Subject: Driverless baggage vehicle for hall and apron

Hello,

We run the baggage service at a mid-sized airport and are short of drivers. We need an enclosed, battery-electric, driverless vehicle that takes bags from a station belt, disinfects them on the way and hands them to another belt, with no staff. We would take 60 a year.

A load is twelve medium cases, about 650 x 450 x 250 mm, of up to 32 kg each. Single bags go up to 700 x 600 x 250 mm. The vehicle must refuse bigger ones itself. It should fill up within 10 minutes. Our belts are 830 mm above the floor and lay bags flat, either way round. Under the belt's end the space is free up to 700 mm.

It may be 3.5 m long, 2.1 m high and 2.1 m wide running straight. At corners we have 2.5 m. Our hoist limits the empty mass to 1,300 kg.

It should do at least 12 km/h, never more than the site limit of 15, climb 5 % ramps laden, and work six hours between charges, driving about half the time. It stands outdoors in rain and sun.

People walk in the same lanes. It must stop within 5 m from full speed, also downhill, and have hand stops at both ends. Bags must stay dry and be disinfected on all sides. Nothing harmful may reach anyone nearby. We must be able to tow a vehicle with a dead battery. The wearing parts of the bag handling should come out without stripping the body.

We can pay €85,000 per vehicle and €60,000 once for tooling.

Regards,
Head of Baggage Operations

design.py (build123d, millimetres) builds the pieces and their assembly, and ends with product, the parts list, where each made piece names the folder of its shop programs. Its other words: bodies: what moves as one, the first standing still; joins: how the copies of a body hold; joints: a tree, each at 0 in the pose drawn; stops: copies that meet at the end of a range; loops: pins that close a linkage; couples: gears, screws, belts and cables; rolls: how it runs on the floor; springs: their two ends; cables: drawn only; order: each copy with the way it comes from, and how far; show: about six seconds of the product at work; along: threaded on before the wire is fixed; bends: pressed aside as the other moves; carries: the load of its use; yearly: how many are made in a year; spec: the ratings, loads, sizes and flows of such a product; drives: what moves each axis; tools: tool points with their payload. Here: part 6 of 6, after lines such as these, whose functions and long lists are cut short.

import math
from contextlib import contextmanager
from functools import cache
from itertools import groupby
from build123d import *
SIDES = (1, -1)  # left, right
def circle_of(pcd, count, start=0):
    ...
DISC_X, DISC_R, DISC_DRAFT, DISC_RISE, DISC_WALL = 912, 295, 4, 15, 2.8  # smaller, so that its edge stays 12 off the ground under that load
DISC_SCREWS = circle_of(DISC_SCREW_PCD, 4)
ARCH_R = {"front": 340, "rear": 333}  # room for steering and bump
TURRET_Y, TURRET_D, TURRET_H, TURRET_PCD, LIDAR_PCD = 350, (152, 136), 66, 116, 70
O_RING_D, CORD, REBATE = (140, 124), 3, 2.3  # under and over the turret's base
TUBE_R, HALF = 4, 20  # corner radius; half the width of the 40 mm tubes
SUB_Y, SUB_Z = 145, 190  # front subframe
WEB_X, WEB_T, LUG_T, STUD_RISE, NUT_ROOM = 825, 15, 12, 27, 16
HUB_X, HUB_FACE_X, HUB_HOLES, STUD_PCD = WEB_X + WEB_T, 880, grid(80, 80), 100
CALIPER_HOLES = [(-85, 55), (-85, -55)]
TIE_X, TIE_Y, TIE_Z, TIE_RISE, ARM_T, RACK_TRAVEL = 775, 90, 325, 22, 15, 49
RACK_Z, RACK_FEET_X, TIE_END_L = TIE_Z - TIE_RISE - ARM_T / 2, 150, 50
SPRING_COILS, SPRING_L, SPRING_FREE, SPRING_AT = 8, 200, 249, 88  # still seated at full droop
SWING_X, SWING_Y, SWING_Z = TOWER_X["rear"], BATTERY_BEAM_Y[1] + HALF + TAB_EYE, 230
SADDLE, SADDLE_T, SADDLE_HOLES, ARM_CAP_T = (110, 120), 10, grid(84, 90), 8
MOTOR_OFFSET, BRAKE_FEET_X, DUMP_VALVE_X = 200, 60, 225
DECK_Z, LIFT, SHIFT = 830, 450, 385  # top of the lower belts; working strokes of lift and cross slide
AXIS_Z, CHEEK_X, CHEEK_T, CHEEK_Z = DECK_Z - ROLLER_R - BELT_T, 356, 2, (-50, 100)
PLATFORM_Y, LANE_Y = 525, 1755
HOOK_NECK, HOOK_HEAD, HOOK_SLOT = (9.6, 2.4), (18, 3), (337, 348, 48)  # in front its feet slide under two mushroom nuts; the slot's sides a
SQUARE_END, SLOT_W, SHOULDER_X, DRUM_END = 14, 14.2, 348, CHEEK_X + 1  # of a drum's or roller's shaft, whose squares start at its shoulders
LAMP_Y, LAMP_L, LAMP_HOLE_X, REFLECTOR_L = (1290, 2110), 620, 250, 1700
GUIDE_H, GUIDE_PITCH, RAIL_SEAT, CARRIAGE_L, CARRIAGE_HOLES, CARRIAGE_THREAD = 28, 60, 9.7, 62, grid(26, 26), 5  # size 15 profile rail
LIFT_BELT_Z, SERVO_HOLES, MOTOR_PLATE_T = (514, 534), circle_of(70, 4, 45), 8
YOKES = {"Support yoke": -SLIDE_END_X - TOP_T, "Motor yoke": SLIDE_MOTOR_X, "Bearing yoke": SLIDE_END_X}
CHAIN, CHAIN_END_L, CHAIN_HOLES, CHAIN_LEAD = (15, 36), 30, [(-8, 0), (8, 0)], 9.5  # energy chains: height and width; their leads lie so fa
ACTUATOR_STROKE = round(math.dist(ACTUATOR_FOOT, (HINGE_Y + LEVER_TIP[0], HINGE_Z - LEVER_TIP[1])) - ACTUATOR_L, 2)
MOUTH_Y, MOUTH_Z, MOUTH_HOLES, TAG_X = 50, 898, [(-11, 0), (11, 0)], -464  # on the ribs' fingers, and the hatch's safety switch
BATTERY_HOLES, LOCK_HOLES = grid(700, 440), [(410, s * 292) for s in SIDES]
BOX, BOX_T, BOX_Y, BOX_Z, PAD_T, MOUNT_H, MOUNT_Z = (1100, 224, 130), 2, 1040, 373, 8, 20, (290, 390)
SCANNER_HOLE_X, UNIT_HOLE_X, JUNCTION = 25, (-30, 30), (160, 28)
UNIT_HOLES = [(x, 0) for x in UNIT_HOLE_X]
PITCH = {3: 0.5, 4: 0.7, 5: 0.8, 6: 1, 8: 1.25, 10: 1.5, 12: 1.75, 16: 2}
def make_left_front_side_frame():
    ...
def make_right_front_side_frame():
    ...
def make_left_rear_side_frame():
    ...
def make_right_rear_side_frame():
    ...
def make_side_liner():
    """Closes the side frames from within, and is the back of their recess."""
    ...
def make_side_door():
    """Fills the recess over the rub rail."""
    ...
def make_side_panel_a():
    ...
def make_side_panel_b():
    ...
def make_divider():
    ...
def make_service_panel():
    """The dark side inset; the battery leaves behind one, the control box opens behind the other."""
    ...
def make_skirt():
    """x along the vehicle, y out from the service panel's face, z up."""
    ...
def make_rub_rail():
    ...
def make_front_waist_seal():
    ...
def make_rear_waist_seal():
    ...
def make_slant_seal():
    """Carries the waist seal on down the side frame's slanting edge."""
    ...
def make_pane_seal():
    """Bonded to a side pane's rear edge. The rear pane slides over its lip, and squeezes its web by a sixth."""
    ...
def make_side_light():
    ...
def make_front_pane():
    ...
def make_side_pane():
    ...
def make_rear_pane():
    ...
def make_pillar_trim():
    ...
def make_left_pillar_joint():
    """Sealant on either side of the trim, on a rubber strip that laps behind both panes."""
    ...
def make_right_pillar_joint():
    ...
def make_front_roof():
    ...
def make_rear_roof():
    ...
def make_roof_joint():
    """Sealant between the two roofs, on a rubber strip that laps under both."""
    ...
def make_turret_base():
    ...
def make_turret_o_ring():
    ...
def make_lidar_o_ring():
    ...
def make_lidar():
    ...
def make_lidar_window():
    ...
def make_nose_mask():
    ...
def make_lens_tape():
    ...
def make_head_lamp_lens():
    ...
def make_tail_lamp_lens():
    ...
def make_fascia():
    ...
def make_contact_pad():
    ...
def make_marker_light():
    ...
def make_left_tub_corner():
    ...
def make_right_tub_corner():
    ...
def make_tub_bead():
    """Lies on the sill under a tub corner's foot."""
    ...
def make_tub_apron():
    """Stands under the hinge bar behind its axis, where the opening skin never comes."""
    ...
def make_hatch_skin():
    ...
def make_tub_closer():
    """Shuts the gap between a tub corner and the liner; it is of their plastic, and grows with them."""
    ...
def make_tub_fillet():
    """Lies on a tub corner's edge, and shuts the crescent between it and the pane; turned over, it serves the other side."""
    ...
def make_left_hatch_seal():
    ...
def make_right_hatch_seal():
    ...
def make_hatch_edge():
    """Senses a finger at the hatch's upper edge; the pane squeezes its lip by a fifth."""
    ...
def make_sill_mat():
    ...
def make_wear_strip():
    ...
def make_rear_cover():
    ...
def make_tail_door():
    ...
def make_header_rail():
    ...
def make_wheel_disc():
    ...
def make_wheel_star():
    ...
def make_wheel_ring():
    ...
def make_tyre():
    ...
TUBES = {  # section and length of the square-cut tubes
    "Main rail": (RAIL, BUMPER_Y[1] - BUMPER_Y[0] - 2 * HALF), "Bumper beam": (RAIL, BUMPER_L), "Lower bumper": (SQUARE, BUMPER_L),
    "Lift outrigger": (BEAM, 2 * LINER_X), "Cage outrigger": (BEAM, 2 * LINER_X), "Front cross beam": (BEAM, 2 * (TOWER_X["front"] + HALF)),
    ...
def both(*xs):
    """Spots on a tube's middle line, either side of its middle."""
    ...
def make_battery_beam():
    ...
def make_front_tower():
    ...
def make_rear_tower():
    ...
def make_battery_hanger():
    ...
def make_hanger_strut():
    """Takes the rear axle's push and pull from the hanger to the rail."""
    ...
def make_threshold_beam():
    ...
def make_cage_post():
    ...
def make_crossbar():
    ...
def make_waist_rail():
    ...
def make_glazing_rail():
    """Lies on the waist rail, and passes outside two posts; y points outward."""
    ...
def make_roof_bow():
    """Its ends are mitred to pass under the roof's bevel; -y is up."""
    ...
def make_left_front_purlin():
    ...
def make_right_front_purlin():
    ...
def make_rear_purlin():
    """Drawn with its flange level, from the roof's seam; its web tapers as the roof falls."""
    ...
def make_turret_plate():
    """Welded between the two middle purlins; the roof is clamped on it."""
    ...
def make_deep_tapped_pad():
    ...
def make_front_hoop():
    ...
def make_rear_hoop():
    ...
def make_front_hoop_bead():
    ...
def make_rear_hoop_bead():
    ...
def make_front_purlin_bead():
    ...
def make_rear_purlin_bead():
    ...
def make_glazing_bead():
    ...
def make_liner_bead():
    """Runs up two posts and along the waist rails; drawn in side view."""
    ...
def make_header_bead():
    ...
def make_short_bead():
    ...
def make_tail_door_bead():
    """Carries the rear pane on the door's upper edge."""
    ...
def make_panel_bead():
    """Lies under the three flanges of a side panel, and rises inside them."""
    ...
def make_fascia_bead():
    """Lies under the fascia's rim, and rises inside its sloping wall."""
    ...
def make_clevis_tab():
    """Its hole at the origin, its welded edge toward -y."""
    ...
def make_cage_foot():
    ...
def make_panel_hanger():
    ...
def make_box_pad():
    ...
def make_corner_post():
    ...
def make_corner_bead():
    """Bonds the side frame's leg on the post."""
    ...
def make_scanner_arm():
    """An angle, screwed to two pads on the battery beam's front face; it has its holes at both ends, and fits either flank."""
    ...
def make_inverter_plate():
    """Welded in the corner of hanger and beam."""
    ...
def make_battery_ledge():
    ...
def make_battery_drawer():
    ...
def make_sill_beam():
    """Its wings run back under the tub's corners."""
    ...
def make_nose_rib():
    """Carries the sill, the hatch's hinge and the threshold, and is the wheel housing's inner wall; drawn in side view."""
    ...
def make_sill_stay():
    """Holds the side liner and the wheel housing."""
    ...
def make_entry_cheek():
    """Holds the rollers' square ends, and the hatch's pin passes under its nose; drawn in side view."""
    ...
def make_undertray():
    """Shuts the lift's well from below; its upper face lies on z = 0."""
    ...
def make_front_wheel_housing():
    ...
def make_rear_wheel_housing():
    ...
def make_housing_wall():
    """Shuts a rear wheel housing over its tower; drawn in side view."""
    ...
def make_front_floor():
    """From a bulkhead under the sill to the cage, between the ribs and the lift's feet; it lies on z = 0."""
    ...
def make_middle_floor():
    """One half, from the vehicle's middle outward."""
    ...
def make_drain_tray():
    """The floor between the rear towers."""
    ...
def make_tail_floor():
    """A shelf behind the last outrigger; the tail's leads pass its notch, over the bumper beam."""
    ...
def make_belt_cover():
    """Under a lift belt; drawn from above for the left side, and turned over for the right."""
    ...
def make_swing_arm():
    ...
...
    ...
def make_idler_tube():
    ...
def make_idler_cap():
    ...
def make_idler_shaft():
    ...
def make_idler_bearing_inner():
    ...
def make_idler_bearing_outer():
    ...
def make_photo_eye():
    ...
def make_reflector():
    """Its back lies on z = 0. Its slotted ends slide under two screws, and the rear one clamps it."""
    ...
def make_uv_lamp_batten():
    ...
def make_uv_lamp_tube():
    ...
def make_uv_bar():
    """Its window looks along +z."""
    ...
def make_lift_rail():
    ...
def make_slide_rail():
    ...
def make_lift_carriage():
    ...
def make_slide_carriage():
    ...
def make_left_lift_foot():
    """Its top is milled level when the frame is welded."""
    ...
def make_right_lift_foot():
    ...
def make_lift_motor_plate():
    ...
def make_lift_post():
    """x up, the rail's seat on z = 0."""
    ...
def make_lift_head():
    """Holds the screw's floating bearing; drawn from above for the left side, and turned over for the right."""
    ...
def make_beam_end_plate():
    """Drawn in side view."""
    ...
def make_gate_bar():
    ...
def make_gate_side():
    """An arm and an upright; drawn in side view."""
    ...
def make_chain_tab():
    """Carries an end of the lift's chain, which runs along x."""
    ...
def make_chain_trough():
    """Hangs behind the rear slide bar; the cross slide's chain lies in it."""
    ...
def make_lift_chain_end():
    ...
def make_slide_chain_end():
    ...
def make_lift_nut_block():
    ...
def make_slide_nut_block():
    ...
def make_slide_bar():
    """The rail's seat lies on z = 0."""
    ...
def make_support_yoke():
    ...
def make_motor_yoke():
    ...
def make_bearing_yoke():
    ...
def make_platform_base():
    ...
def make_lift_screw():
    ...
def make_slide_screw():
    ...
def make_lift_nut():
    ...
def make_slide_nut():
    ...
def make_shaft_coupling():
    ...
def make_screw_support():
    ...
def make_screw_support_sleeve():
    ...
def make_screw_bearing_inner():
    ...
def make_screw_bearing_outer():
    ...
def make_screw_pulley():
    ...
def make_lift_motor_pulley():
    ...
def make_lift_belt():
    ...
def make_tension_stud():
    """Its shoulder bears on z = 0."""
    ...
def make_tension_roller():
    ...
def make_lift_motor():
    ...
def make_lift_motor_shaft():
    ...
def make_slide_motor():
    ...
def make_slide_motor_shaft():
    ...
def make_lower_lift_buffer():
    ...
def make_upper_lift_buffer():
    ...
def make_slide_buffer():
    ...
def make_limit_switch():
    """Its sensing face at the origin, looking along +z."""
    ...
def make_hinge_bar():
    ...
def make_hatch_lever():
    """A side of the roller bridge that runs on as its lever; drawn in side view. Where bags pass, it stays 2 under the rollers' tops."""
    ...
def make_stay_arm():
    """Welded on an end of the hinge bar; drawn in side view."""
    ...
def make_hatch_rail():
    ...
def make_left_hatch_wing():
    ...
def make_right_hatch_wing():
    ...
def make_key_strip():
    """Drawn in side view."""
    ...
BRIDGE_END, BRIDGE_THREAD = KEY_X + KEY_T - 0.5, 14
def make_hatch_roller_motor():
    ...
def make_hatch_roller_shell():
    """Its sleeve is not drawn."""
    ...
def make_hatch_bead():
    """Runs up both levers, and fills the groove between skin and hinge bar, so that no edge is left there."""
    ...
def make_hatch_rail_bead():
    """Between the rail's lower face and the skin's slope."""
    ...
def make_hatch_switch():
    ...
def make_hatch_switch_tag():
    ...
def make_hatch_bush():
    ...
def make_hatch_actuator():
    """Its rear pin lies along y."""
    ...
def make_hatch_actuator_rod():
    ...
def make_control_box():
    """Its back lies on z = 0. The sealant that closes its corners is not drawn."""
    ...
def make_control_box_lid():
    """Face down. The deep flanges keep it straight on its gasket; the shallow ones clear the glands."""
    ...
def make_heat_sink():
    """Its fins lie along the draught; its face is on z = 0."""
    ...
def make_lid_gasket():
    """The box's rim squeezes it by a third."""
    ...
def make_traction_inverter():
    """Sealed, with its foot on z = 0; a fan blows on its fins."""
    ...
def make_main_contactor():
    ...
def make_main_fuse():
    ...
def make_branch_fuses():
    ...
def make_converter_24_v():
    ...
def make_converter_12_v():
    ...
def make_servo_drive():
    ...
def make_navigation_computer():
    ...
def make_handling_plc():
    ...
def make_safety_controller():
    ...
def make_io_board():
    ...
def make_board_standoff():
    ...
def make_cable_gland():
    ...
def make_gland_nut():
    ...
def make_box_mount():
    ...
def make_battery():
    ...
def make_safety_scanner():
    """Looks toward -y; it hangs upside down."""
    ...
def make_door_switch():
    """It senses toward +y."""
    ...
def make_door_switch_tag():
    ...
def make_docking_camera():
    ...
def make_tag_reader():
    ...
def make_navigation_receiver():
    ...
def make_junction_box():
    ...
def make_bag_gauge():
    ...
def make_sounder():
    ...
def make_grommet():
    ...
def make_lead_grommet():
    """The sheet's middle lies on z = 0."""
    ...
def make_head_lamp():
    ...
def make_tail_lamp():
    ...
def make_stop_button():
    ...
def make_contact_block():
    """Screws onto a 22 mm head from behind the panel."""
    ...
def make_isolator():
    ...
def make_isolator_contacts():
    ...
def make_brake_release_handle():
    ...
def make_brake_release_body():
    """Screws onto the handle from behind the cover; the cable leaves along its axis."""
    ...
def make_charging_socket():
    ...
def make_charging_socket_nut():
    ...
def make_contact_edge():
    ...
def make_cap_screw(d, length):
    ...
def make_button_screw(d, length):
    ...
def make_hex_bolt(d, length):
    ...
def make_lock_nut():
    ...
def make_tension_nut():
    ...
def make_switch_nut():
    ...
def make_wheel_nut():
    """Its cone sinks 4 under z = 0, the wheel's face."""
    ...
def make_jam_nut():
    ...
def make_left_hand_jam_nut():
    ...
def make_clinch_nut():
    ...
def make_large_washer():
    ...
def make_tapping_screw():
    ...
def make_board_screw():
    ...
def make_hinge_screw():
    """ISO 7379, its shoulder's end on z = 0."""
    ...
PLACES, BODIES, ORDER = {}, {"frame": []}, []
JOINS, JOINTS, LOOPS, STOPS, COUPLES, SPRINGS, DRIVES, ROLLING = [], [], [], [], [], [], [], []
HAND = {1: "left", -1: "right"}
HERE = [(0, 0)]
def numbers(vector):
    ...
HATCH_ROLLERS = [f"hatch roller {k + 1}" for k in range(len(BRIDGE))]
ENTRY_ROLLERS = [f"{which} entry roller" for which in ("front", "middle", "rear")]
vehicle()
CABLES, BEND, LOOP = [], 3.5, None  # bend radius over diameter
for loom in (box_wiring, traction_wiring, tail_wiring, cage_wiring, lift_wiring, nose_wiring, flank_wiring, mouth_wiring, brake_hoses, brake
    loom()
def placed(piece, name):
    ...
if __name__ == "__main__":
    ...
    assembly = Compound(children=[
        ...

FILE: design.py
        *placed(make_corner_post(), "Corner post"),  # Corner post
        *placed(make_battery_hanger(), "Battery hanger"),  # Battery hanger
        *placed(make_battery_beam(), "Battery beam"),  # Battery beam
        *placed(make_battery_ledge(), "Battery ledge"),  # Battery ledge
        *placed(make_box_pad(), "Box pad"),  # Box pad
        *placed(make_hanger_strut(), "Hanger strut"),  # Hanger strut
        *placed(make_inverter_plate(), "Inverter plate"),  # Inverter plate
        *placed(make_chain_tab(), "Chain tab"),  # Chain tab
        *placed(make_lift_motor_plate(), "Lift motor plate"),  # Lift motor plate
        *placed(make_nose_rib(), "Nose rib"),  # Nose rib
        *placed(make_sill_beam(), "Sill beam"),  # Sill beam

        *placed(make_threshold_beam(), "Threshold beam"),  # Threshold beam
        *placed(make_sill_stay(), "Sill stay"),  # Sill stay
        *placed(make_front_tower(), "Front tower"),  # Front tower
        *placed(make_clevis_tab(), "Clevis tab"),  # Clevis tab
        *placed(make_rear_tower(), "Rear tower"),  # Rear tower
        *placed(make_left_lift_foot(), "Left lift foot"),  # Left lift foot
        *placed(make_panel_hanger(), "Panel hanger"),  # Panel hanger
        *placed(make_right_lift_foot(), "Right lift foot"),  # Right lift foot
        *placed(make_front_floor(), "Front floor"),  # Front floor
        *placed(make_cable_gland(), "Cable gland"),  # Cable gland
        *placed(make_gland_nut(), "Gland nut"),  # Gland nut
        *placed(make_middle_floor(), "Middle floor"),  # Middle floor
        *placed(make_drain_tray(), "Drain tray"),  # Drain tray
        *placed(make_tail_floor(), "Tail floor"),  # Tail floor
        *placed(make_junction_box(), "Junction box"),  # Junction box
        *placed(make_cap_screw(4, 12), "Cap screw M4x12, thread lock"),  # Cap screw M4x12, thread lock
        *placed(make_entry_cheek(), "Entry cheek"),  # Entry cheek
        *placed(make_entry_roller_motor(), "Entry roller motor"),  # Entry roller motor
        *placed(make_entry_roller_shell(), "Entry roller shell"),  # Entry roller shell
        *placed(make_large_washer(), "Large washer"),  # Large washer
        *placed(make_button_screw(8, 16), "Button screw M8x16, thread lock"),  # Button screw M8x16, thread lock
        *placed(make_cap_screw(5, 12), "Cap screw M5x12, thread lock"),  # Cap screw M5x12, thread lock
        *placed(make_hatch_actuator(), "Hatch actuator"),  # Hatch actuator
        *placed(make_hatch_actuator_rod(), "Hatch actuator rod"),  # Hatch actuator rod
        *placed(make_hex_bolt(12, 50), "Hex bolt M12x50"),  # Hex bolt M12x50
        *placed(make_lock_nut(), "Lock nut"),  # Lock nut
        *placed(make_hatch_bush(), "Hatch bush"),  # Hatch bush
        *placed(make_hinge_bar(), "Hinge bar"),  # Hinge bar
        *placed(make_hatch_lever(), "Hatch lever"),  # Hatch lever
        *placed(make_stay_arm(), "Stay arm"),  # Stay arm
        *placed(make_hatch_rail(), "Hatch rail"),  # Hatch rail
        *placed(make_left_hatch_wing(), "Left hatch wing"),  # Left hatch wing
        *placed(make_right_hatch_wing(), "Right hatch wing"),  # Right hatch wing
        *placed(make_key_strip(), "Key strip"),  # Key strip
        *placed(make_hatch_roller_motor(), "Hatch roller motor"),  # Hatch roller motor
        *placed(make_hatch_roller_shell(), "Hatch roller shell"),  # Hatch roller shell
        *placed(make_button_screw(6, 20), "Button screw M6x20, thread lock"),  # Button screw M6x20, thread lock
        *placed(make_hatch_switch_tag(), "Hatch switch tag"),  # Hatch switch tag
        *placed(make_button_screw(5, 8), "Button screw M5x8, thread lock"),  # Button screw M5x8, thread lock
        *placed(make_hatch_bead(), "Hatch bead"),  # Hatch bead
        *placed(make_hatch_rail_bead(), "Hatch rail bead"),  # Hatch rail bead
        *placed(make_hatch_skin(), "Hatch skin"),  # Hatch skin
        *placed(make_hatch_edge(), "Hatch edge"),  # Hatch edge
        *placed(make_hinge_screw(), "Hinge screw"),  # Hinge screw
        *placed(make_photo_eye(), "Photo eye"),  # Photo eye
        *placed(make_button_screw(5, 12), "Button screw M5x12, thread lock"),  # Button screw M5x12, thread lock
        *placed(make_hatch_switch(), "Hatch switch"),  # Hatch switch
        *placed(make_steering_gear(), "Steering gear"),  # Steering gear
        *placed(make_steering_rack(), "Steering rack"),  # Steering rack
        *placed(make_cap_screw(10, 20), "Cap screw M10x20, thread lock"),  # Cap screw M10x20, thread lock
        *placed(make_brake_actuator(), "Brake actuator"),  # Brake actuator
        *placed(make_cap_screw(8, 16), "Cap screw M8x16, thread lock"),  # Cap screw M8x16, thread lock
        *placed(make_ball_cup(), "Ball cup"),  # Ball cup
        *placed(make_wishbone_leg(), "Wishbone leg"),  # Wishbone leg
        *placed(make_eye_block(), "Eye block"),  # Eye block
        *placed(make_pivot_bush(), "Pivot bush"),  # Pivot bush
        *placed(make_pivot_sleeve(), "Pivot sleeve"),  # Pivot sleeve
        *placed(make_spring_bridge(), "Spring bridge"),  # Spring bridge
        *placed(make_ball_joint(), "Ball joint"),  # Ball joint
        *placed(make_ball_joint_stud(), "Ball joint stud"),  # Ball joint stud
        *placed(make_damper_body(), "Damper body"),  # Damper body
        *placed(make_damper_rod(), "Damper rod"),  # Damper rod
        *placed(make_front_coil_spring(), "Front coil spring"),  # Front coil spring
        *placed(make_spring_collar(), "Spring collar"),  # Spring collar
        *placed(make_knuckle_web(), "Knuckle web"),  # Knuckle web
        *placed(make_knuckle_lug(), "Knuckle lug"),  # Knuckle lug
        *placed(make_left_steering_arm(), "Left steering arm"),  # Left steering arm
        *placed(make_hub_bearing(), "Hub bearing"),  # Hub bearing
        *placed(make_hub(), "Hub"),  # Hub
        *placed(make_cap_screw(10, 25), "Cap screw M10x25, thread lock"),  # Cap screw M10x25, thread lock
        *placed(make_hex_bolt(12, 70), "Hex bolt M12x70"),  # Hex bolt M12x70
        *placed(make_tie_rod(), "Tie rod"),  # Tie rod
        *placed(make_left_hand_jam_nut(), "Left-hand jam nut"),  # Left-hand jam nut
        *placed(make_inner_tie_rod_end(), "Inner tie rod end"),  # Inner tie rod end
        *placed(make_inner_tie_rod_stud(), "Inner tie rod stud"),  # Inner tie rod stud
        *placed(make_jam_nut(), "Jam nut"),  # Jam nut
        *placed(make_tie_rod_end(), "Tie rod end"),  # Tie rod end
        *placed(make_tie_rod_stud(), "Tie rod stud"),  # Tie rod stud
        *placed(make_brake_disc(), "Brake disc"),  # Brake disc
        *placed(make_brake_caliper(), "Brake caliper"),  # Brake caliper
        *placed(make_right_steering_arm(), "Right steering arm"),  # Right steering arm
        *placed(make_traction_inverter(), "Traction inverter"),  # Traction inverter
        *placed(make_cap_screw(6, 16), "Cap screw M6x16, thread lock"),  # Cap screw M6x16, thread lock
        *placed(make_swing_tie(), "Swing tie"),  # Swing tie
        *placed(make_swing_arm(), "Swing arm"),  # Swing arm
        *placed(make_swing_arm_cap(), "Swing arm cap"),  # Swing arm cap
        *placed(make_axle_saddle(), "Axle saddle"),  # Axle saddle
        *placed(make_rear_axle(), "Rear axle"),  # Rear axle
        *placed(make_traction_motor(), "Traction motor"),  # Traction motor
        *placed(make_half_shaft(), "Half shaft"),  # Half shaft
        *placed(make_rear_coil_spring(), "Rear coil spring"),  # Rear coil spring
        *placed(make_safety_scanner(), "Safety scanner"),  # Safety scanner
        *placed(make_sounder(), "Sounder"),  # Sounder
        *placed(make_housing_wall(), "Housing wall"),  # Housing wall
        *placed(make_front_wheel_housing(), "Front wheel housing"),  # Front wheel housing
        *placed(make_rear_wheel_housing(), "Rear wheel housing"),  # Rear wheel housing
        *placed(make_lift_chain_end(), "Lift chain end"),  # Lift chain end
        *placed(make_cap_screw(4, 14), "Cap screw M4x14, thread lock"),  # Cap screw M4x14, thread lock
        *placed(make_lift_motor(), "Lift motor"),  # Lift motor
        *placed(make_lift_motor_shaft(), "Lift motor shaft"),  # Lift motor shaft
        *placed(make_lift_motor_pulley(), "Lift motor pulley"),  # Lift motor pulley
        *placed(make_cap_screw(5, 16), "Cap screw M5x16, thread lock"),  # Cap screw M5x16, thread lock
        *placed(make_screw_support(), "Screw support"),  # Screw support
        *placed(make_screw_support_sleeve(), "Screw support sleeve"),  # Screw support sleeve
        *placed(make_cap_screw(5, 25), "Cap screw M5x25, thread lock"),  # Cap screw M5x25, thread lock
        *placed(make_lower_lift_buffer(), "Lower lift buffer"),  # Lower lift buffer
        *placed(make_lift_post(), "Lift post"),  # Lift post
        *placed(make_lift_rail(), "Lift rail"),  # Lift rail
        *placed(make_lift_carriage(), "Lift carriage"),  # Lift carriage
        *placed(make_cap_screw(4, 16), "Cap screw M4x16, thread lock"),  # Cap screw M4x16, thread lock
        *placed(make_cap_screw(10, 30), "Cap screw M10x30, thread lock"),  # Cap screw M10x30, thread lock
        *placed(make_lift_screw(), "Lift screw"),  # Lift screw
        *placed(make_lift_nut(), "Lift nut"),  # Lift nut
        *placed(make_lift_nut_block(), "Lift nut block"),  # Lift nut block
        *placed(make_cap_screw(6, 20), "Cap screw M6x20, thread lock"),  # Cap screw M6x20, thread lock
        *placed(make_screw_pulley(), "Screw pulley"),  # Screw pulley
        *placed(make_tension_stud(), "Tension stud"),  # Tension stud
        *placed(make_tension_roller(), "Tension roller"),  # Tension roller
        *placed(make_tension_nut(), "Tension nut"),  # Tension nut
        *placed(make_lift_belt(), "Lift belt"),  # Lift belt
        *placed(make_beam_end_plate(), "Beam end plate"),  # Beam end plate
        *placed(make_lift_head(), "Lift head"),  # Lift head
        *placed(make_cap_screw(8, 25), "Cap screw M8x25, thread lock"),  # Cap screw M8x25, thread lock
        *placed(make_screw_bearing_outer(), "Screw bearing outer"),  # Screw bearing outer
        *placed(make_screw_bearing_inner(), "Screw bearing inner"),  # Screw bearing inner
        *placed(make_upper_lift_buffer(), "Upper lift buffer"),  # Upper lift buffer
        *placed(make_limit_switch(), "Limit switch"),  # Limit switch
        *placed(make_switch_nut(), "Switch nut"),  # Switch nut
        *placed(make_slide_screw(), "Slide screw"),  # Slide screw
        *placed(make_slide_nut(), "Slide nut"),  # Slide nut
        *placed(make_slide_nut_block(), "Slide nut block"),  # Slide nut block
        *placed(make_support_yoke(), "Support yoke"),  # Support yoke
        *placed(make_bearing_yoke(), "Bearing yoke"),  # Bearing yoke
        *placed(make_shaft_coupling(), "Shaft coupling"),  # Shaft coupling
        *placed(make_motor_yoke(), "Motor yoke"),  # Motor yoke
        *placed(make_slide_motor(), "Slide motor"),  # Slide motor
        *placed(make_slide_motor_shaft(), "Slide motor shaft"),  # Slide motor shaft
        *placed(make_cap_screw(5, 20), "Cap screw M5x20, thread lock"),  # Cap screw M5x20, thread lock
        *placed(make_slide_bar(), "Slide bar"),  # Slide bar
        *placed(make_cap_screw(6, 40), "Cap screw M6x40, thread lock"),  # Cap screw M6x40, thread lock
        *placed(make_slide_rail(), "Slide rail"),  # Slide rail
        *placed(make_slide_carriage(), "Slide carriage"),  # Slide carriage
        *placed(make_slide_buffer(), "Slide buffer"),  # Slide buffer
        *placed(make_chain_trough(), "Chain trough"),  # Chain trough
        *placed(make_cap_screw(4, 35), "Cap screw M4x35, thread lock"),  # Cap screw M4x35, thread lock
        *placed(make_platform_base(), "Platform base"),  # Platform base
        *placed(make_slide_chain_end(), "Slide chain end"),  # Slide chain end
        *placed(make_cap_screw(4, 10), "Cap screw M4x10, thread lock"),  # Cap screw M4x10, thread lock
        *placed(make_platform_bed(), "Platform bed"),  # Platform bed
        *placed(make_bed_rib(), "Bed rib"),  # Bed rib
        *placed(make_clinch_nut(), "Clinch nut"),  # Clinch nut
        *placed(make_left_platform_cheek(), "Left platform cheek"),  # Left platform cheek
        *placed(make_jack_block(), "Jack block"),  # Jack block
        *placed(make_drum_block(), "Drum block"),  # Drum block
        *placed(make_drum_motor(), "Drum motor"),  # Drum motor
        *placed(make_drum_shell(), "Drum shell"),  # Drum shell
        *placed(make_idler_tube(), "Idler tube"),  # Idler tube
        *placed(make_idler_shaft(), "Idler shaft"),  # Idler shaft
        *placed(make_idler_bearing_outer(), "Idler bearing outer"),  # Idler bearing outer
        *placed(make_idler_bearing_inner(), "Idler bearing inner"),  # Idler bearing inner
        *placed(make_idler_cap(), "Idler cap"),  # Idler cap
        *placed(make_platform_belt(), "Platform belt"),  # Platform belt
        *placed(make_right_platform_cheek(), "Right platform cheek"),  # Right platform cheek
        *placed(make_button_screw(5, 10), "Button screw M5x10, thread lock"),  # Button screw M5x10, thread lock
        *placed(make_hex_bolt(6, 35), "Hex bolt M6x35, thread lock"),  # Hex bolt M6x35, thread lock
        *placed(make_uv_bar(), "UV bar"),  # UV bar
        *placed(make_button_screw(4, 8), "Button screw M4x8, thread lock"),  # Button screw M4x8, thread lock
        *placed(make_cap_screw(5, 14), "Cap screw M5x14, thread lock"),  # Cap screw M5x14, thread lock
        *placed(make_belt_cover(), "Belt cover"),  # Belt cover
        *placed(make_lead_grommet(), "Lead grommet"),  # Lead grommet
        *placed(make_gate_bar(), "Gate bar"),  # Gate bar
        *placed(make_gate_side(), "Gate side"),  # Gate side
        *placed(make_cap_screw(8, 20), "Cap screw M8x20, thread lock"),  # Cap screw M8x20, thread lock
        *placed(make_crossbar(), "Crossbar"),  # Crossbar
        *placed(make_cage_post(), "Cage post"),  # Cage post
        *placed(make_cage_foot(), "Cage foot"),  # Cage foot
        *placed(make_waist_rail(), "Waist rail"),  # Waist rail
        *placed(make_glazing_rail(), "Glazing rail"),  # Glazing rail
        *placed(make_front_hoop(), "Front hoop"),  # Front hoop
        *placed(make_rear_hoop(), "Rear hoop"),  # Rear hoop
        *placed(make_roof_bow(), "Roof bow"),  # Roof bow
        *placed(make_left_front_purlin(), "Left front purlin"),  # Left front purlin
        *placed(make_right_front_purlin(), "Right front purlin"),  # Right front purlin
        *placed(make_rear_purlin(), "Rear purlin"),  # Rear purlin
        *placed(make_turret_plate(), "Turret plate"),  # Turret plate
        *placed(make_deep_tapped_pad(), "Deep tapped pad"),  # Deep tapped pad
        *placed(make_tapping_screw(), "Tapping screw"),  # Tapping screw
        *placed(make_reflector(), "Reflector"),  # Reflector
        *placed(make_uv_lamp_batten(), "UV lamp batten"),  # UV lamp batten
        *placed(make_uv_lamp_tube(), "UV lamp tube"),  # UV lamp tube
        *placed(make_cap_screw(4, 8), "Cap screw M4x8, thread lock"),  # Cap screw M4x8, thread lock
        *placed(make_mushroom_nut(), "Mushroom nut"),  # Mushroom nut
        *placed(make_cap_screw(5, 8), "Cap screw M5x8, thread lock"),  # Cap screw M5x8, thread lock
        *placed(make_lane_bed(), "Lane bed"),  # Lane bed
        *placed(make_lane_cheek(), "Lane cheek"),  # Lane cheek
        *placed(make_lane_belt(), "Lane belt"),  # Lane belt
        *placed(make_end_stop(), "End stop"),  # End stop
        *placed(make_docking_camera(), "Docking camera"),  # Docking camera
        *placed(make_tag_reader(), "Tag reader"),  # Tag reader
        *placed(make_navigation_receiver(), "Navigation receiver"),  # Navigation receiver
        *placed(make_door_switch(), "Door switch"),  # Door switch
        *placed(make_cap_screw(10, 16), "Cap screw M10x16, thread lock"),  # Cap screw M10x16, thread lock
        *placed(make_box_mount(), "Box mount"),  # Box mount
        *placed(make_control_box(), "Control box"),  # Control box
        *placed(make_board_standoff(), "Board standoff"),  # Board standoff
        *placed(make_heat_sink(), "Heat sink"),  # Heat sink
        *placed(make_converter_24_v(), "Converter 24 V"),  # Converter 24 V
        *placed(make_converter_12_v(), "Converter 12 V"),  # Converter 12 V
        *placed(make_servo_drive(), "Servo drive"),  # Servo drive
        *placed(make_navigation_computer(), "Navigation computer"),  # Navigation computer
        *placed(make_handling_plc(), "Handling PLC"),  # Handling PLC
        *placed(make_safety_controller(), "Safety controller"),  # Safety controller
        *placed(make_main_contactor(), "Main contactor"),  # Main contactor
        *placed(make_branch_fuses(), "Branch fuses"),  # Branch fuses
        *placed(make_main_fuse(), "Main fuse"),  # Main fuse
        *placed(make_io_board(), "IO board"),  # IO board
        *placed(make_board_screw(), "Board screw, thread lock"),  # Board screw, thread lock
        *placed(make_cap_screw(8, 12), "Cap screw M8x12, thread lock"),  # Cap screw M8x12, thread lock
        *placed(make_control_box_lid(), "Control box lid"),  # Control box lid
        *placed(make_lid_gasket(), "Lid gasket"),  # Lid gasket
        *placed(make_battery_drawer(), "Battery drawer"),  # Battery drawer
        *placed(make_battery(), "Battery"),  # Battery
        *placed(make_scanner_arm(), "Scanner arm"),  # Scanner arm
        *placed(make_wheel_rim(), "Wheel rim"),  # Wheel rim
        *placed(make_tyre(), "Tyre"),  # Tyre
        *placed(make_wheel_nut(), "Wheel nut"),  # Wheel nut
        *placed(make_wheel_disc(), "Wheel disc"),  # Wheel disc
        *placed(make_button_screw(6, 12), "Button screw M6x12, nylon patch"),  # Button screw M6x12, nylon patch
        *placed(make_wheel_star(), "Wheel star"),  # Wheel star
        *placed(make_wheel_ring(), "Wheel ring"),  # Wheel ring
        *placed(make_undertray(), "Undertray"),  # Undertray
        *placed(make_button_screw(8, 12), "Button screw M8x12, thread lock"),  # Button screw M8x12, thread lock
        *placed(make_tub_bead(), "Tub bead"),  # Tub bead
        *placed(make_left_tub_corner(), "Left tub corner"),  # Left tub corner
        *placed(make_right_tub_corner(), "Right tub corner"),  # Right tub corner
        *placed(make_tub_apron(), "Tub apron"),  # Tub apron
        *placed(make_sill_mat(), "Sill mat"),  # Sill mat
        *placed(make_wear_strip(), "Wear strip"),  # Wear strip
        *placed(make_left_hatch_seal(), "Left hatch seal"),  # Left hatch seal
        *placed(make_tub_closer(), "Tub closer"),  # Tub closer
        *placed(make_tub_fillet(), "Tub fillet"),  # Tub fillet
        *placed(make_right_hatch_seal(), "Right hatch seal"),  # Right hatch seal
        *placed(make_contact_block(), "Contact block"),  # Contact block
        *placed(make_stop_button(), "Stop button"),  # Stop button
        *placed(make_nose_mask(), "Nose mask"),  # Nose mask
        *placed(make_head_lamp(), "Head lamp"),  # Head lamp
        *placed(make_lens_tape(), "Lens tape"),  # Lens tape
        *placed(make_head_lamp_lens(), "Head lamp lens"),  # Head lamp lens
        *placed(make_fascia_bead(), "Fascia bead"),  # Fascia bead
        *placed(make_fascia(), "Fascia"),  # Fascia
        *placed(make_contact_pad(), "Contact pad"),  # Contact pad
        *placed(make_marker_light(), "Marker light"),  # Marker light
        *placed(make_liner_bead(), "Liner bead"),  # Liner bead
        *placed(make_short_bead(), "Short bead"),  # Short bead
        *placed(make_side_liner(), "Side liner"),  # Side liner
        *placed(make_corner_bead(), "Corner bead"),  # Corner bead
        *placed(make_left_front_side_frame(), "Left front side frame"),  # Left front side frame
        *placed(make_left_rear_side_frame(), "Left rear side frame"),  # Left rear side frame
        *placed(make_side_door(), "Side door"),  # Side door
        *placed(make_door_switch_tag(), "Door switch tag"),  # Door switch tag
        *placed(make_button_screw(8, 16), "Button screw M8x16, nylon patch"),  # Button screw M8x16, nylon patch
        *placed(make_panel_bead(), "Panel bead"),  # Panel bead
        *placed(make_side_panel_b(), "Side panel B"),  # Side panel B
        *placed(make_side_panel_a(), "Side panel A"),  # Side panel A
        *placed(make_divider(), "Divider"),  # Divider
        *placed(make_rub_rail(), "Rub rail"),  # Rub rail
        *placed(make_service_panel(), "Service panel"),  # Service panel
        *placed(make_skirt(), "Skirt"),  # Skirt
        *placed(make_side_light(), "Side light"),  # Side light
        *placed(make_button_screw(6, 10), "Button screw M6x10, thread lock"),  # Button screw M6x10, thread lock
        *placed(make_right_front_side_frame(), "Right front side frame"),  # Right front side frame
        *placed(make_right_rear_side_frame(), "Right rear side frame"),  # Right rear side frame
        *placed(make_front_hoop_bead(), "Front hoop bead"),  # Front hoop bead
        *placed(make_rear_hoop_bead(), "Rear hoop bead"),  # Rear hoop bead
        *placed(make_glazing_bead(), "Glazing bead"),  # Glazing bead
        *placed(make_front_pane(), "Front pane"),  # Front pane
        *placed(make_header_bead(), "Header bead"),  # Header bead
        *placed(make_header_rail(), "Header rail"),  # Header rail
        *placed(make_bag_gauge(), "Bag gauge"),  # Bag gauge
        *placed(make_side_pane(), "Side pane"),  # Side pane
        *placed(make_pane_seal(), "Pane seal"),  # Pane seal
        *placed(make_pillar_trim(), "Pillar trim"),  # Pillar trim
        *placed(make_left_pillar_joint(), "Left pillar joint"),  # Left pillar joint
        *placed(make_front_waist_seal(), "Front waist seal"),  # Front waist seal
        *placed(make_rear_waist_seal(), "Rear waist seal"),  # Rear waist seal
        *placed(make_slant_seal(), "Slant seal"),  # Slant seal
        *placed(make_right_pillar_joint(), "Right pillar joint"),  # Right pillar joint
        *placed(make_front_purlin_bead(), "Front purlin bead"),  # Front purlin bead
        *placed(make_rear_purlin_bead(), "Rear purlin bead"),  # Rear purlin bead
        *placed(make_front_roof(), "Front roof"),  # Front roof
        *placed(make_roof_joint(), "Roof joint"),  # Roof joint
        *placed(make_rear_roof(), "Rear roof"),  # Rear roof
        *placed(make_grommet(), "Grommet"),  # Grommet
        *placed(make_turret_base(), "Turret base"),  # Turret base
        *placed(make_turret_o_ring(), "Turret O-ring"),  # Turret O-ring
        *placed(make_lidar_o_ring(), "Lidar O-ring"),  # Lidar O-ring
        *placed(make_lidar(), "Lidar"),  # Lidar
        *placed(make_lidar_window(), "Lidar window"),  # Lidar window
        *placed(make_cap_screw(6, 20), "Cap screw M6x20, nylon patch"),  # Cap screw M6x20, nylon patch
        *placed(make_rear_cover(), "Rear cover"),  # Rear cover
        *placed(make_tail_lamp(), "Tail lamp"),  # Tail lamp
        *placed(make_tail_lamp_lens(), "Tail lamp lens"),  # Tail lamp lens
        *placed(make_contact_edge(), "Contact edge"),  # Contact edge
        *placed(make_isolator(), "Isolator"),  # Isolator
        *placed(make_isolator_contacts(), "Isolator contacts"),  # Isolator contacts
        *placed(make_charging_socket(), "Charging socket"),  # Charging socket
        *placed(make_charging_socket_nut(), "Charging socket nut"),  # Charging socket nut
        *placed(make_brake_release_handle(), "Brake release handle"),  # Brake release handle
        *placed(make_brake_release_body(), "Brake release body"),  # Brake release body
        *placed(make_tail_door(), "Tail door"),  # Tail door
        *placed(make_tail_door_bead(), "Tail door bead"),  # Tail door bead
        *placed(make_rear_pane(), "Rear pane"),  # Rear pane
    ])


# ======== Product

FRAME_BLACK, SILVER, DARK, TINT, CYAN = "#26272a paint", "#c4c5cb paint", "#4a4a4c paint", "dark grey tinted clear plastic", "#3fe0d8 plastic"
MADE = [  # material, finish, pieces
    ("structural steel S355", FRAME_BLACK, [*TUBES, "Roof bow", "Front hoop", "Rear hoop", "Clevis tab", "Tow socket", "Axle saddle", "Wishbone leg", "Spring bridge", "Knuckle web", "Knuckle lug",
                                            "Left steering arm", "Right steering arm", "Hanger strut", "Corner arm", "Gate side", "Swing arm cap"]),
    ("structural steel S355", SILVER, ["Corner post"]),
    ("mild steel S235", FRAME_BLACK, ["Cage foot", "Panel hanger", "Box pad", "Tapped pad", "Deep tapped pad", "Battery ledge", "Sill beam", "Sill stay", "Nose rib", "Left lift foot", "Right lift foot",
                                      "Lift motor plate", "Eye block", "Ball cup", "Left front purlin", "Right front purlin", "Rear purlin", "Turret plate", "Glazing rail", "Scanner plate", "Scanner arm", "Inverter plate", "Chain tab"]),
    ("steel DC01", FRAME_BLACK, ["Battery drawer"]),
    ("steel C45", "zinc steel", ["Tie rod", "Idler shaft"]),
    ("mild steel S235", "zinc steel", ["Jack block", "Drum block", "Entry cheek", "Idler tube", "Idler cap"]),
    ("spring steel", FRAME_BLACK, ["Front coil spring", "Rear coil spring"]),
    ("galvanised steel DX51D", "zinc steel", ["Lane cheek", "Left platform cheek", "Right platform cheek", "End stop"]),
    ("stainless steel 304", "stainless steel", ["Hinge bar", "Hatch lever", "Stay arm", "Hatch rail", "Left hatch wing", "Right hatch wing", "Key strip"]),
    ("aluminium 6061-T6", "aluminium", ["Lift post", "Lift head", "Beam end plate", "Lift nut block", "Slide nut block", "Slide bar", *YOKES, "Platform base"]),
    ("aluminium 6061-T6", SILVER, ["Turret base"]),
    ("aluminium 6063-T6", "aluminium", ["Wear strip", "Bed rib"]),
    ("aluminium 6063-T6", FRAME_BLACK, ["Header rail"]),
    ("aluminium 6063-T6", "black anodised aluminium", ["Heat sink"]),
    ("aluminium 5052-H32", "aluminium", ["Lane bed", "Platform bed", "Reflector", "Front floor", "Middle floor", "Drain tray", "Tail floor", "Belt cover", "Undertray", "Chain trough"]),
    ("aluminium 5052-H32", FRAME_BLACK, ["Front wheel housing", "Rear wheel housing", "Housing wall", "Control box", "Control box lid"]),
    ("aluminium 5052-H32", SILVER, ["Side panel A", "Side panel B", "Nose mask", "Rear cover", "Tail door", "Pillar trim", "Tub apron"]),
    ("aluminium 5052-H32", "#b4b6be paint", ["Side door"]),
    ("aluminium 5052-H32", DARK, ["Divider", "Service panel"]),
    ("aluminium 5052-H32", "#8c8e98 paint", ["Skirt"]),
    ("ASA", SILVER, [f"{hand.title()} {end} side frame" for hand in HAND.values() for end in ARCH_R] + ["Front roof", "Rear roof", "Left tub corner", "Right tub corner", "Tub closer", "Tub fillet", "Hatch skin"]),
    ("ASA", "#b4b6be paint", ["Side liner"]),
    ("ASA", "#8c909c paint", ["Wheel star"]),
    ("ASA", "#4a4a4c plastic", ["Fascia"]),
    ("ASA", "#2c2c2e plastic", ["Wheel disc"]),
    ("PC", TINT, ["Front pane", "Side pane", "Rear pane"]),
    ("acrylic", "#38383a clear", ["Head lamp lens"]),
    ("acrylic", "#901818 clear", ["Tail lamp lens"]),
    ("acrylic", CYAN, ["Wheel ring"]),
    ("rubber EPDM", "black rubber", ["Rub rail", "Front waist seal", "Rear waist seal", "Slant seal", "Pane seal", "Sill mat"]),
    ("FR4", "green plastic", ["IO board"])]


def threads(d, spots, start, end, plane=Plane.XY, male=False, pitch=None):
    return [{"male": male, "d": d, "pitch": pitch or PITCH[d], "from": numbers(plane.from_local_coords((u, v, start))), "to": numbers(plane.from_local_coords((u, v, end)))} for u, v in spots]


def stud(d, start, end, pitch=None):
    return threads(d, HERE, start, end, male=True, pitch=pitch)


def left_handed(listed):
    return [thread | {"left": True} for thread in listed]


STEEL, BLACK_STEEL, ALLOY, BLACK_ALLOY = ("steel", "zinc steel"), ("steel", "blackened steel"), ("aluminium", "aluminium"), ("aluminium", "black paint")
PLASTIC, RUBBER, ADHESIVE = ("PA6", "black plastic"), ("rubber", "black rubber"), ("polyurethane rubber", "black rubber")
TIE_END_THREAD, TIE_STUD_THREAD = threads(12, HERE, TIE_END_L, 22, Plane.YZ), stud(12, TIE_RISE + ARM_T + NUT_ROOM, TIE_RISE + ARM_T - 1.5)
CHAIN_THREADS, SWITCH_THREADS = threads(4, CHAIN_HOLES, 0, 12), threads(5, MOUTH_HOLES, 0, 10)
WHEEL_STUDS = threads(12, circle_of(STUD_PCD, 4), HUB_FACE_X + 26, HUB_FACE_X + 6, male=True, pitch=1.5)
CARRIAGE_THREADS = threads(4, CARRIAGE_HOLES, GUIDE_H, GUIDE_H - CARRIAGE_THREAD)
DRUM_THREADS = threads(8, HERE, DRUM_END, CHEEK_X - 16) + threads(8, HERE, -DRUM_END, 16 - CHEEK_X)
STAINLESS, LAGGED = ("stainless steel", "stainless steel"), ("stainless steel", "black rubber")
BOUGHT = {  # what is ordered: its parts as (piece, material and finish, grams, threads)
    "polyurethane top-hat bush 18 x 28 x 19": [("Pivot bush", ("polyurethane rubber", "yellow plastic"), 9, [])],
    "steel crush sleeve 12 x 18 x 40": [("Pivot sleeve", STEEL, 43, [])],
    "press-in suspension ball joint 40 mm, 1:10 taper stud 14 with M12": [("Ball joint", BLACK_STEEL, 260, []), ("Ball joint stud", STEEL, 120, stud(12, STUD_RISE + LUG_T + NUT_ROOM, STUD_RISE + LUG_T - 1.5))],
    "tie rod end M12, 1:10 taper stud 14": [("Tie rod end", BLACK_STEEL, 150, TIE_END_THREAD), ("Tie rod stud", STEEL, 70, TIE_STUD_THREAD)],
    "tie rod end M12 left-hand, 1:10 taper stud 14": [("Inner tie rod end", BLACK_STEEL, 150, left_handed(TIE_END_THREAD)), ("Inner tie rod stud", STEEL, 70, TIE_STUD_THREAD)],
    "thin nut ISO 4035 M12 left-hand": [("Left-hand jam nut", STEEL, 8, left_handed(threads(12, HERE, 0, 6)))],
    "wheel nut M12 x 1.5, 60 degree cone, 19 across flats": [("Wheel nut", STEEL, 22, threads(12, HERE, -4, 12, pitch=1.5))],
    "hexagon bolt ISO 4014 M12 x 50, 10.9": [("Hex bolt M12x50", STEEL, 60, stud(12, -50, -20))],
    "hexagon bolt ISO 4014 M12 x 70, 10.9": [("Hex bolt M12x70", STEEL, 77, stud(12, -70, -40))],
    "coil-over damper 325 mm, 66 mm stroke, with end buffers": [("Damper body", BLACK_STEEL, 1100, stud(44, 50, 150, 1.5)), ("Damper rod", ("steel", "chrome"), 650, [])],
    "damper spring collar M44x1.5 with lock screw": [("Spring collar", ALLOY, 110, threads(44, HERE, SPRING_AT - 10, SPRING_AT + 8, pitch=1.5))],
    "steering actuator: servo motor 48 V 500 W, 18:1 worm, absolute encoder, driver and bellows": [
        ("Steering gear", BLACK_ALLOY, 9000, threads(10, both(RACK_FEET_X), TIE_Y + HALF - SUB_Y, -16, Plane.XZ)), ("Steering rack", STEEL, 3400, [])],
    "sealed hub bearing unit 4 x 100 with wheel speed sensor": [("Hub bearing", BLACK_STEEL, 1700, threads(10, HUB_HOLES, HUB_X, HUB_X + 12)), ("Hub", STEEL, 1900, WHEEL_STUDS)],
    "brake disc 250 x 10": [("Brake disc", ("cast iron", "steel"), 3600, [])],
    "hydraulic disc brake caliper 600 N m with pads": [("Brake caliper", BLACK_STEEL, 2400, threads(10, CALIPER_HOLES, HUB_X, HUB_X + 12))],
    "electro-hydraulic brake actuator 12 V 200 W, 100 bar, with an accumulator that brakes at 55 bar when its 24 V release drops, and a cable-worked dump valve for towing": [
        ("Brake actuator", ALLOY, 3950, threads(8, both(BRAKE_FEET_X), 0, 20))],
    "electric rear axle 48 V 4 kW, 450 N m at the wheels: motor with encoder and 40 N m spring brake with hand release, 20:1 reducer, differential": [
        ("Rear axle", BLACK_STEEL, 42000, threads(10, [(s * SWING_X + u, v) for s in SIDES for u, v in SADDLE_HOLES], AXLE_PAD, AXLE_PAD + 20)),
        ("Traction motor", ALLOY, 24000, []), ("Half shaft", STEEL, 3500, WHEEL_STUDS)],
    "steel wheel 4 x 100 with cone seats and four M6 bosses for a trim, with bonded solid rubber tyre 630 x 150, 900 kg": [
        ("Wheel rim", BLACK_STEEL, 13200, threads(6, DISC_SCREWS, DISC_X + 0.1, DISC_X - 13)), ("Tyre", ("rubber", "#8a8b92 rubber"), 15000, [])],

    "drum motor 80 x 680, crowned and lagged, brushless 48 V 200 W 0.64 N m, 30:1, with holding brake, Hall encoder and driver inside": [
        ("Drum motor", STEEL, 4100, DRUM_THREADS), ("Drum shell", LAGGED, 3400, [])],
    "motor roller 50 x 680, rubber sleeved, brushless 48 V 50 W 0.08 N m, 42:1, Hall encoder and driver inside": [
        ("Entry roller motor", STEEL, 1500, DRUM_THREADS), ("Entry roller shell", LAGGED, 1300, [])],
    "motor roller 32 x 768, rubber sleeved, brushless 48 V 15 W 0.025 N m, 30:1, Hall encoder and driver inside": [
        ("Hatch roller motor", STEEL, 500, [thread for s in SIDES for thread in threads(6, HERE, s * BRIDGE_END, s * (BRIDGE_END - BRIDGE_THREAD))]), ("Hatch roller shell", LAGGED, 700, [])],
    "endless PVC conveyor belt 670 x 3700 x 2": [("Lane belt", ("PVC", "black rubber"), 5900, [])],
    "endless PVC conveyor belt 670 x 1325 x 2": [("Platform belt", ("PVC", "black rubber"), 2100, [])],
    "photoelectric sensor 24 V": [("Photo eye", PLASTIC, 12, threads(5, HERE, 0, 6))],
    "UV-C lamp 254 nm 24 V 20 W, shatter-protected, with ballast and guard wires in its batten": [("UV lamp batten", ALLOY, 340, threads(4, both(LAMP_HOLE_X), 0, 7)), ("UV lamp tube", ("quartz glass", "#b48cff clear"), 60, [])],
    "UV-C LED bar 265 nm 24 V 60 W, 2.5 W of light over 670, sealed behind quartz, with a looped-through sensor socket": [
        ("UV bar", ALLOY, 300, [thread for s in SIDES for thread in threads(4, HERE, s * CHEEK_X, s * (CHEEK_X - 8), Plane.YZ)])],
    "profile rail size 15 x 606 with two carriages": [("Lift rail", STEEL, 875, []), ("Lift carriage", STEEL, 180, CARRIAGE_THREADS)],
    "profile rail size 15 x 1140 with two carriages": [("Slide rail", STEEL, 1650, []), ("Slide carriage", STEEL, 180, CARRIAGE_THREADS)],
    "ball screw 20 x 10 x 689 with flanged nut, ends machined": [("Lift screw", STEEL, 1500, stud(15, -24, -12, 1)), ("Lift nut", STEEL, 380, [])],
    "ball screw 20 x 10 x 996 with flanged nut, ends machined": [("Slide screw", STEEL, 2300, stud(15, -24, -12, 1)), ("Slide nut", STEEL, 380, [])],
    "bellows coupling 12 / 14, clamp hubs": [("Shaft coupling", ALLOY, 50, [])],
    "angular contact bearing unit FK15 with lock nut": [("Screw support", BLACK_STEEL, 310, []), ("Screw support sleeve", STEEL, 90, threads(15, HERE, -24, -17, pitch=1))],
    "timing pulley 48-5M-15, clamp hub 12": [("Screw pulley", ALLOY, 220, [])],
    "double timing pulley 16-5M-15, clamp hub 14": [("Lift motor pulley", STEEL, 110, [])],
    "timing belt 1720-5M-15": [("Lift belt", RUBBER, 100, [])],
    "plain tension roller 40 x 45 on sealed ball bearings, M10 stud": [("Tension stud", STEEL, 75, stud(10, 24, 5)), ("Tension roller", ALLOY, 170, [])],
    "servo motor 48 V 400 W 1.27 N m, absolute encoder, 1.5 N m brake": [("Lift motor", BLACK_ALLOY, 1800, threads(5, SERVO_HOLES, 0, -12)), ("Lift motor shaft", STEEL, 98, [])],
    "servo motor 48 V 200 W 0.64 N m, absolute encoder": [("Slide motor", BLACK_ALLOY, 1000, threads(5, SERVO_HOLES, 0, -12)), ("Slide motor shaft", STEEL, 72, [])],
    "rubber buffer 15 x 10, M4 stud": [("Lower lift buffer", RUBBER, 5, stud(4, -10, 0))],
    "rubber buffer 15 x 25, M4 stud": [("Upper lift buffer", RUBBER, 8, stud(4, -10, 0))],
    "rubber buffer 20 x 20, M6 stud": [("Slide buffer", RUBBER, 14, stud(6, -12, 0))],
    "anti-vibration mount 30 x 20, M8": [("Box mount", RUBBER, 40, stud(8, 1 - PAD_T, 0) + threads(8, HERE, MOUNT_H, MOUNT_H - 11))],
    "inductive proximity sensor M8 24 V, 6 mm range on all metals": [("Limit switch", ("brass", "nickel"), 15, stud(8, -40, 0, 1))],
    "flanged polymer bush 12 x 14 x 7": [("Hatch bush", PLASTIC, 1, [])],
    "linear actuator 24 V 60 W 900 N 20 mm/s, self-locking, with hand release, encoder and end switches": [("Hatch actuator", ALLOY, 1400, []), ("Hatch actuator rod", STAINLESS, 400, [])],
    "shoulder screw ISO 7379 12 x 10, M10, thread lock": [("Hinge screw", BLACK_STEEL, 35, stud(10, -16, 0))],
    "large washer ISO 7093 M8": [("Large washer", STEEL, 6, [])],
    "cable gland M25 with multi-hole seal and vent membrane": [("Cable gland", PLASTIC, 16, stud(25, -10, 0, 1.5))],
    "push-in grommet for a 20 mm hole, 7 mm cable": [("Grommet", RUBBER, 4, [])],
    "membrane grommet for an 8 mm hole in sheet to 2 mm, 4 mm cable": [("Lead grommet", RUBBER, 1, [])],
    "self-adhesive EPDM foam gasket 12 x 6": [("Lid gasket", ("foam", "black rubber"), 30, [])],
    "self-adhesive pinch-sensing bead seal 20 x 4, 24 V, left": [("Left hatch seal", RUBBER, 25, [])],
    "self-adhesive pinch-sensing bead seal 20 x 4, 24 V, right": [("Right hatch seal", RUBBER, 25, [])],
    "pinch-sensing edge 984 mm with sealing lip, 24 V": [("Hatch edge", RUBBER, 100, [])],
    "gland lock nut M25": [("Gland nut", PLASTIC, 3, threads(25, HERE, 0, 5, pitch=1.5))],
    "LiFePO4 battery pack 48 V 200 Ah with its own fuse, BMS protection and thermistors": [("Battery", BLACK_STEEL, 95000, threads(8, BATTERY_HOLES + LOCK_HOLES, 0, 18))],
    "outdoor safety laser scanner 24 V 4 W, 275 degrees, 5 m protective field": [("Safety scanner", BLACK_ALLOY, 450, threads(6, both(SCANNER_HOLE_X), 0, 14))],
    "360 degree lidar 24 V 15 W": [("Lidar", ("aluminium", SILVER), 900, threads(5, circle_of(LIDAR_PCD, 4), 0, 10)), ("Lidar window", ("PC", "black plastic"), 90, [])],
    "stereo docking camera 12 V 4 W": [("Docking camera", BLACK_ALLOY, 250, threads(4, UNIT_HOLES, 0, 12))],
    "time-of-flight 3D sensor 24 V 5 W, 940 nm, that gauges a bag's height and length": [("Bag gauge", BLACK_ALLOY, 150, threads(4, UNIT_HOLES, 0, 12))],
    "bag tag reader 24 V 6 W": [("Tag reader", BLACK_ALLOY, 220, threads(4, UNIT_HOLES, 0, 12))],
    "GNSS receiver with radio 12 V 3 W": [("Navigation receiver", PLASTIC, 120, threads(4, UNIT_HOLES, 0, 12))],
    "junction box IP67 with keyed sockets and CAN I/O": [("Junction box", PLASTIC, 200, threads(4, UNIT_HOLES, 0, 12))],
    "sealed LED head lamp 12 V 18 W": [("Head lamp", BLACK_ALLOY, 380, [])],
    "sealed LED tail lamp 24 V 6 W": [("Tail lamp", BLACK_ALLOY, 300, [])],
    "LED marker light 12 V 2 W": [("Marker light", ("PC", "white plastic"), 20, [])],
    "sealed LED light strip 24 V 6 W, cyan": [("Side light", ("silicone", CYAN), 300, [])],
    "emergency stop button 22 mm": [("Stop button", ("PA6", "red plastic"), 30, stud(22, -14, 0, 1))],
    "contact block for 22 mm head, two NC contacts 24 V 6 A": [("Contact block", PLASTIC, 35, threads(22, HERE, 0, 14, pitch=1))],
    "battery isolator handle, lockable": [("Isolator", ("PA6", "red plastic"), 60, stud(22, -14, 0, 1))],
    "battery isolator switch 48 V 250 A": [("Isolator contacts", PLASTIC, 260, threads(22, HERE, 0, 14, pitch=1))],
    "T-handle for a 22 mm hole, pull and turn to lock, with padlock eye": [("Brake release handle", ("PA6", "red plastic"), 60, stud(22, -14, 0, 1))],
    "Bowden cable body for a 22 mm handle, with two NC contacts 24 V": [("Brake release body", STEEL, 150, threads(22, HERE, 0, 14, pitch=1))],
    "charging socket 48 V 60 A with pilot contact and cap": [("Charging socket", PLASTIC, 120, stud(35.6, -30, 0, 1.5))],
    "panel nut for the charging socket": [("Charging socket nut", PLASTIC, 8, threads(35.6, HERE, 0, 8, pitch=1.5))],
    "safety contact pad 1010 x 120 x 10, 24 V": [("Contact pad", RUBBER, 900, [])],
    "coded safety switch 24 V": [("Hatch switch", PLASTIC, 25, SWITCH_THREADS)],
    "tag for the coded switch": [("Hatch switch tag", PLASTIC, 15, SWITCH_THREADS)],
    "coded safety door switch 24 V, two channels, 15 mm range": [("Door switch", PLASTIC, 90, threads(4, UNIT_HOLES, 0, 12))],
    "bond-on tag for the coded door switch": [("Door switch tag", PLASTIC, 8, [])],
    "warning sounder 24 V 3 W, 95 dB": [("Sounder", PLASTIC, 150, threads(4, UNIT_HOLES, 0, 12))],
    "energy chain 15 x 36, 750 long, with its two end brackets": [("Lift chain end", PLASTIC, 100, CHAIN_THREADS)],
    "energy chain 15 x 36, 580 long, with its two end brackets": [("Slide chain end", PLASTIC, 80, CHAIN_THREADS)],
    "mushroom nut M5 for keyhole slots, neck 9.6, head 18": [("Mushroom nut", STEEL, 6, threads(5, HERE, 0, HOOK_NECK[1] + HOOK_HEAD[1]))],
    "sealed traction inverter IP65 48 V 275 A peak, CAN, two-channel STO, with brake output, on its heat sink with a 4 W fan": [("Traction inverter", ALLOY, 4000, [])],
    **{f"elastic polyurethane adhesive, 4 thick, for the {name.lower()}": [(name, ADHESIVE, grams, [])] for name, grams in (
        ("Front hoop bead", 850), ("Rear hoop bead", 670), ("Front purlin bead", 65), ("Rear purlin bead", 165), ("Glazing bead", 165), ("Liner bead", 240),
        ("Header bead", 120), ("Short bead", 15), ("Tail door bead", 230), ("Panel bead", 210), ("Hatch rail bead", 300), ("Tub bead", 22))},
    "elastic polyurethane adhesive, 4 thick, for the hatch bead": [("Hatch bead", ("polyurethane rubber", "#c4c5cb rubber"), 75, [])],
    "elastic polyurethane adhesive, 2 thick, for the corner bead": [("Corner bead", ("polyurethane rubber", "#c4c5cb rubber"), 25, [])],
    "die-cut acrylic foam tape 430 x 66 x 2, adhesive on both faces": [("Lens tape", RUBBER, 16, [])],
    "elastic polyurethane adhesive, 6 thick, for the fascia bead": [("Fascia bead", ADHESIVE, 580, [])],
    "polyurethane sealant on an EPDM backing strip 50 x 2": [("Roof joint", ("rubber", "#c4c5cb rubber"), 260, [])],
    **{f"polyurethane sealant on an EPDM backing strip 80 x 2, {hand}": [(f"{hand.title()} pillar joint", RUBBER, 85, [])] for hand in HAND.values()},
    "safety contact edge 1280 mm, 24 V": [("Contact edge", RUBBER, 700, [])]}
BOX_UNITS = {"Branch fuses": ("fuse block 48 V with two 30 A fuses", 70), "Main contactor": ("main contactor 48 V 250 A with precharge, 24 V coil", 450),
             "Main fuse": ("fuse block 48 V with 160 A main fuse, branch fuses of 80, 30, 20 and 15 A, and minus bar", 260), "Converter 24 V": ("DC-DC converter 48 V to 24 V 600 W", 900),
             "Converter 12 V": ("DC-DC converter 48 V to 12 V 400 W", 800), "Servo drive": ("two-axis servo driver 48 V 30 A peak, CAN, STO, with brake output", 900),
             "Navigation computer": ("fanless navigation computer 24 V 45 W", 1400), "Handling PLC": ("handling PLC 24 V 8 W, CAN, with fused distribution terminals", 400), "Safety controller": ("safety controller 24 V 5 W", 350)}
BOUGHT |= {ordered: [(name, ALLOY, grams, [])] for name, (ordered, grams) in BOX_UNITS.items()}
STANDARD = {"Lock nut": "ISO7040 M12", "Tension nut": "ISO7040 M10", "Jam nut": "ISO4035 M12", "Switch nut": "ISO4035 M8x1", "Clinch nut": "CLINCH M5",
            "Board standoff": "STANDOFF M3x10", "Board screw, thread lock": "ISO7045 M3x6", "Tapping screw": "TAPPING 4.8x13",
            "Turret O-ring": f"ORING {O_RING_D[0]}x{CORD}", "Lidar O-ring": f"ORING {O_RING_D[1]}x{CORD}",
            "Idler bearing inner": "BEARING 6002", "Idler bearing outer": "BEARING 6002", "Screw bearing inner": "BEARING 6900", "Screw bearing outer": "BEARING 6900"}
STANDARD |= {name: name.replace(kind, norm).split(",")[0] for kind, norm in (("Cap screw", "ISO4762"), ("Button screw", "ISO7380"), ("Hex bolt", "ISO4017"))
             for name in PLACES if name.startswith(kind) and "," in name}

PIECES = {name: {"folder": name.lower().replace(" ", "_"), "material": material, "finish": finish} for material, finish, names in MADE for name in names}
PIECES |= {name: {"bought": ordered, "material": material, "finish": finish, "grams": grams} | ({"threads": tapped_holes} if tapped_holes else {})
           for ordered, parts in BOUGHT.items() for name, (material, finish), grams, tapped_holes in parts}
PIECES |= {name: {"bought": norm} for name, norm in STANDARD.items()}

product = {
    "name": "Airport baggage transport vehicle",
    "yearly": 60,
    "pieces": PIECES,
    "bodies": BODIES,
    "joins": JOINS,
    "joints": JOINTS,
    "stops": STOPS,
    "loops": LOOPS,
    "couples": COUPLES,
    "springs": SPRINGS,
    "bends": [["Hatch edge-1", "Front pane-1"]],
    "drives": DRIVES,
    "rolls": {"along": [0, -1, 0], "wheels": ROLLING},
    "tools": [{"on": "Platform bed-1", "at": [0, PLATFORM_Y, DECK_Z], "payload_kg": 32}],
    "carries": [{"on": [f"Lane bed-{k}"], "newtons": 1000} for k in range(1, 5)],
    # Supply. 48 V, 100 A rated and 250 A for seconds, in 25 mm2: battery, isolator at the tail, 160 A main fuse. The minus returns by the fuse block's bar and the inverter; the frame carries no current.
    # From the fuse block, on while the isolator is: 24 V converter (20 A fuse, 2.5 mm2; 25 A out), 12 V converter (15 A, 2.5 mm2; 33 A out), steering actuator (30 A, 4 mm2), charging socket (80 A, 16 mm2).
    # Through the main contactor: traction inverter (275 A peak); by the branch fuses (30 A, 4 mm2) the servo drive, and the PLC's fused terminals for the drums (5 A each), entry rollers (1.5 A each) and hatch rollers (0.6 A each).
    # Traction motor: three single leads of 35 mm2 from the inverter, which also has its encoder, its brake and the fan. Lift and slide motors, encoders, lift brake and lift limit switches: servo drive, by hybrid cables.
    # Hatch actuator with its encoder, and the side lights: I/O board (24 V, 3.2 A), fed through the safety controller. Steering and brake actuators, drums and rollers have their own drivers on CAN.
    # Trunks carry 48, 24 and 12 V, CAN, Ethernet and the safety lines from the PLC's fused terminals to the junction boxes.
    # Nose box: scanner, contact pad, sounder, head lamps, marker, wheel sensors, brake actuator, the steering's CAN, and the mouth box.
    # Mouth box: entry and hatch rollers, bag gauge, hatch switch, the hatch's three sensing edges, the two front stop buttons. Tail box: scanner, contact edge, sounder, lamps, two stop buttons, the brake release's switch, the charging plug's pilot.
    # Cage boxes: lane drums, UV lamps, the three door switches. Roof box: lidar, camera, tag reader, receiver. Lift beam's box: platform drum, slide limit switches, the UV bar.
    # Stop circuit: four buttons, four scanners (nose, tail, both flanks), pad, edge and the brake release's switch. By its own lead the safety controller trips the inverter's STO, and it drops the brake
    # actuator's release: the four discs stop the vehicle at 0.3 g, in 3.8 m from 15 km/h, within the scanners' 5 m; steering and brakes keep their supply. At rest, or after 2 s at the latest, it drops the
    # main contactor, and the spring brake closes. A button also cuts the servo drive and the I/O board at once. The flanks' fields widen with the steering angle, to 0.9 m on the inner side at full lock.
    # Towing: the handle at the tail dumps the accumulator and frees the discs without power; the axle's own lever frees the spring brake.
    # Interlocks; lift, cross slide and UV lamps are enabled only while the hatch switch sees it shut and the door switches see
    # both side doors and the tail door in place; driving only with hatch and doors shut, the lift at half height and no plug in the socket.
    # Bags: up to 780 x 680 x 280. The gauge measures each one as it comes, and the hatch's rollers turn a larger one back before it meets the pane. One over 710 long is lifted before it is slid, to an upper lane.
    # A bag crosses the UV bar at 0.075 m/s, which gives its underside 5 mJ/cm2.
    # A touched edge of the hatch breaks only the coil of the closing relay; the I/O board stays on, and opens the hatch again.
    # Heat: the inverter (80 to 200 W) stands in the open air with its fan. The box keeps 120 W, which its heat sink and black walls shed at 12 K.
    "cables": CABLES,
    "order": ORDER,
    "show": [{"move": {"lift": LIFT / 2}, "seconds": 0.3},
             {"move": {"roll": 700, "steering": 40}, "seconds": 0.7},
             {"move": {"roll": 1200, "steering": 0}, "seconds": 0.6},
             {"move": {"lift": 0}, "seconds": 0.3},
             {"move": {"hatch actuator": ACTUATOR_STROKE}, "seconds": 0.7},
             {"move": {"platform belt": 720} | dict.fromkeys(ENTRY_ROLLERS, 1200) | dict.fromkeys(HATCH_ROLLERS, 1890), "seconds": 0.5},
             {"move": {"hatch actuator": 0}, "seconds": 0.6},
             {"move": {"lift": LIFT}, "seconds": 0.6},
             {"move": {"cross slide": SHIFT}, "seconds": 0.5},
             {"light": True, "seconds": 0.3},
             {"move": {"platform belt": 1440} | {f"{level} {hand} lane belt": 720 for level in ("lower", "upper") for hand in HAND.values()}, "seconds": 0.6},
             {"move": {"lift": LIFT / 2, "cross slide": 0}, "seconds": 0.6}],
    "spec": {"grams": 1000000, "volts": 48, "run_hours": 6}}
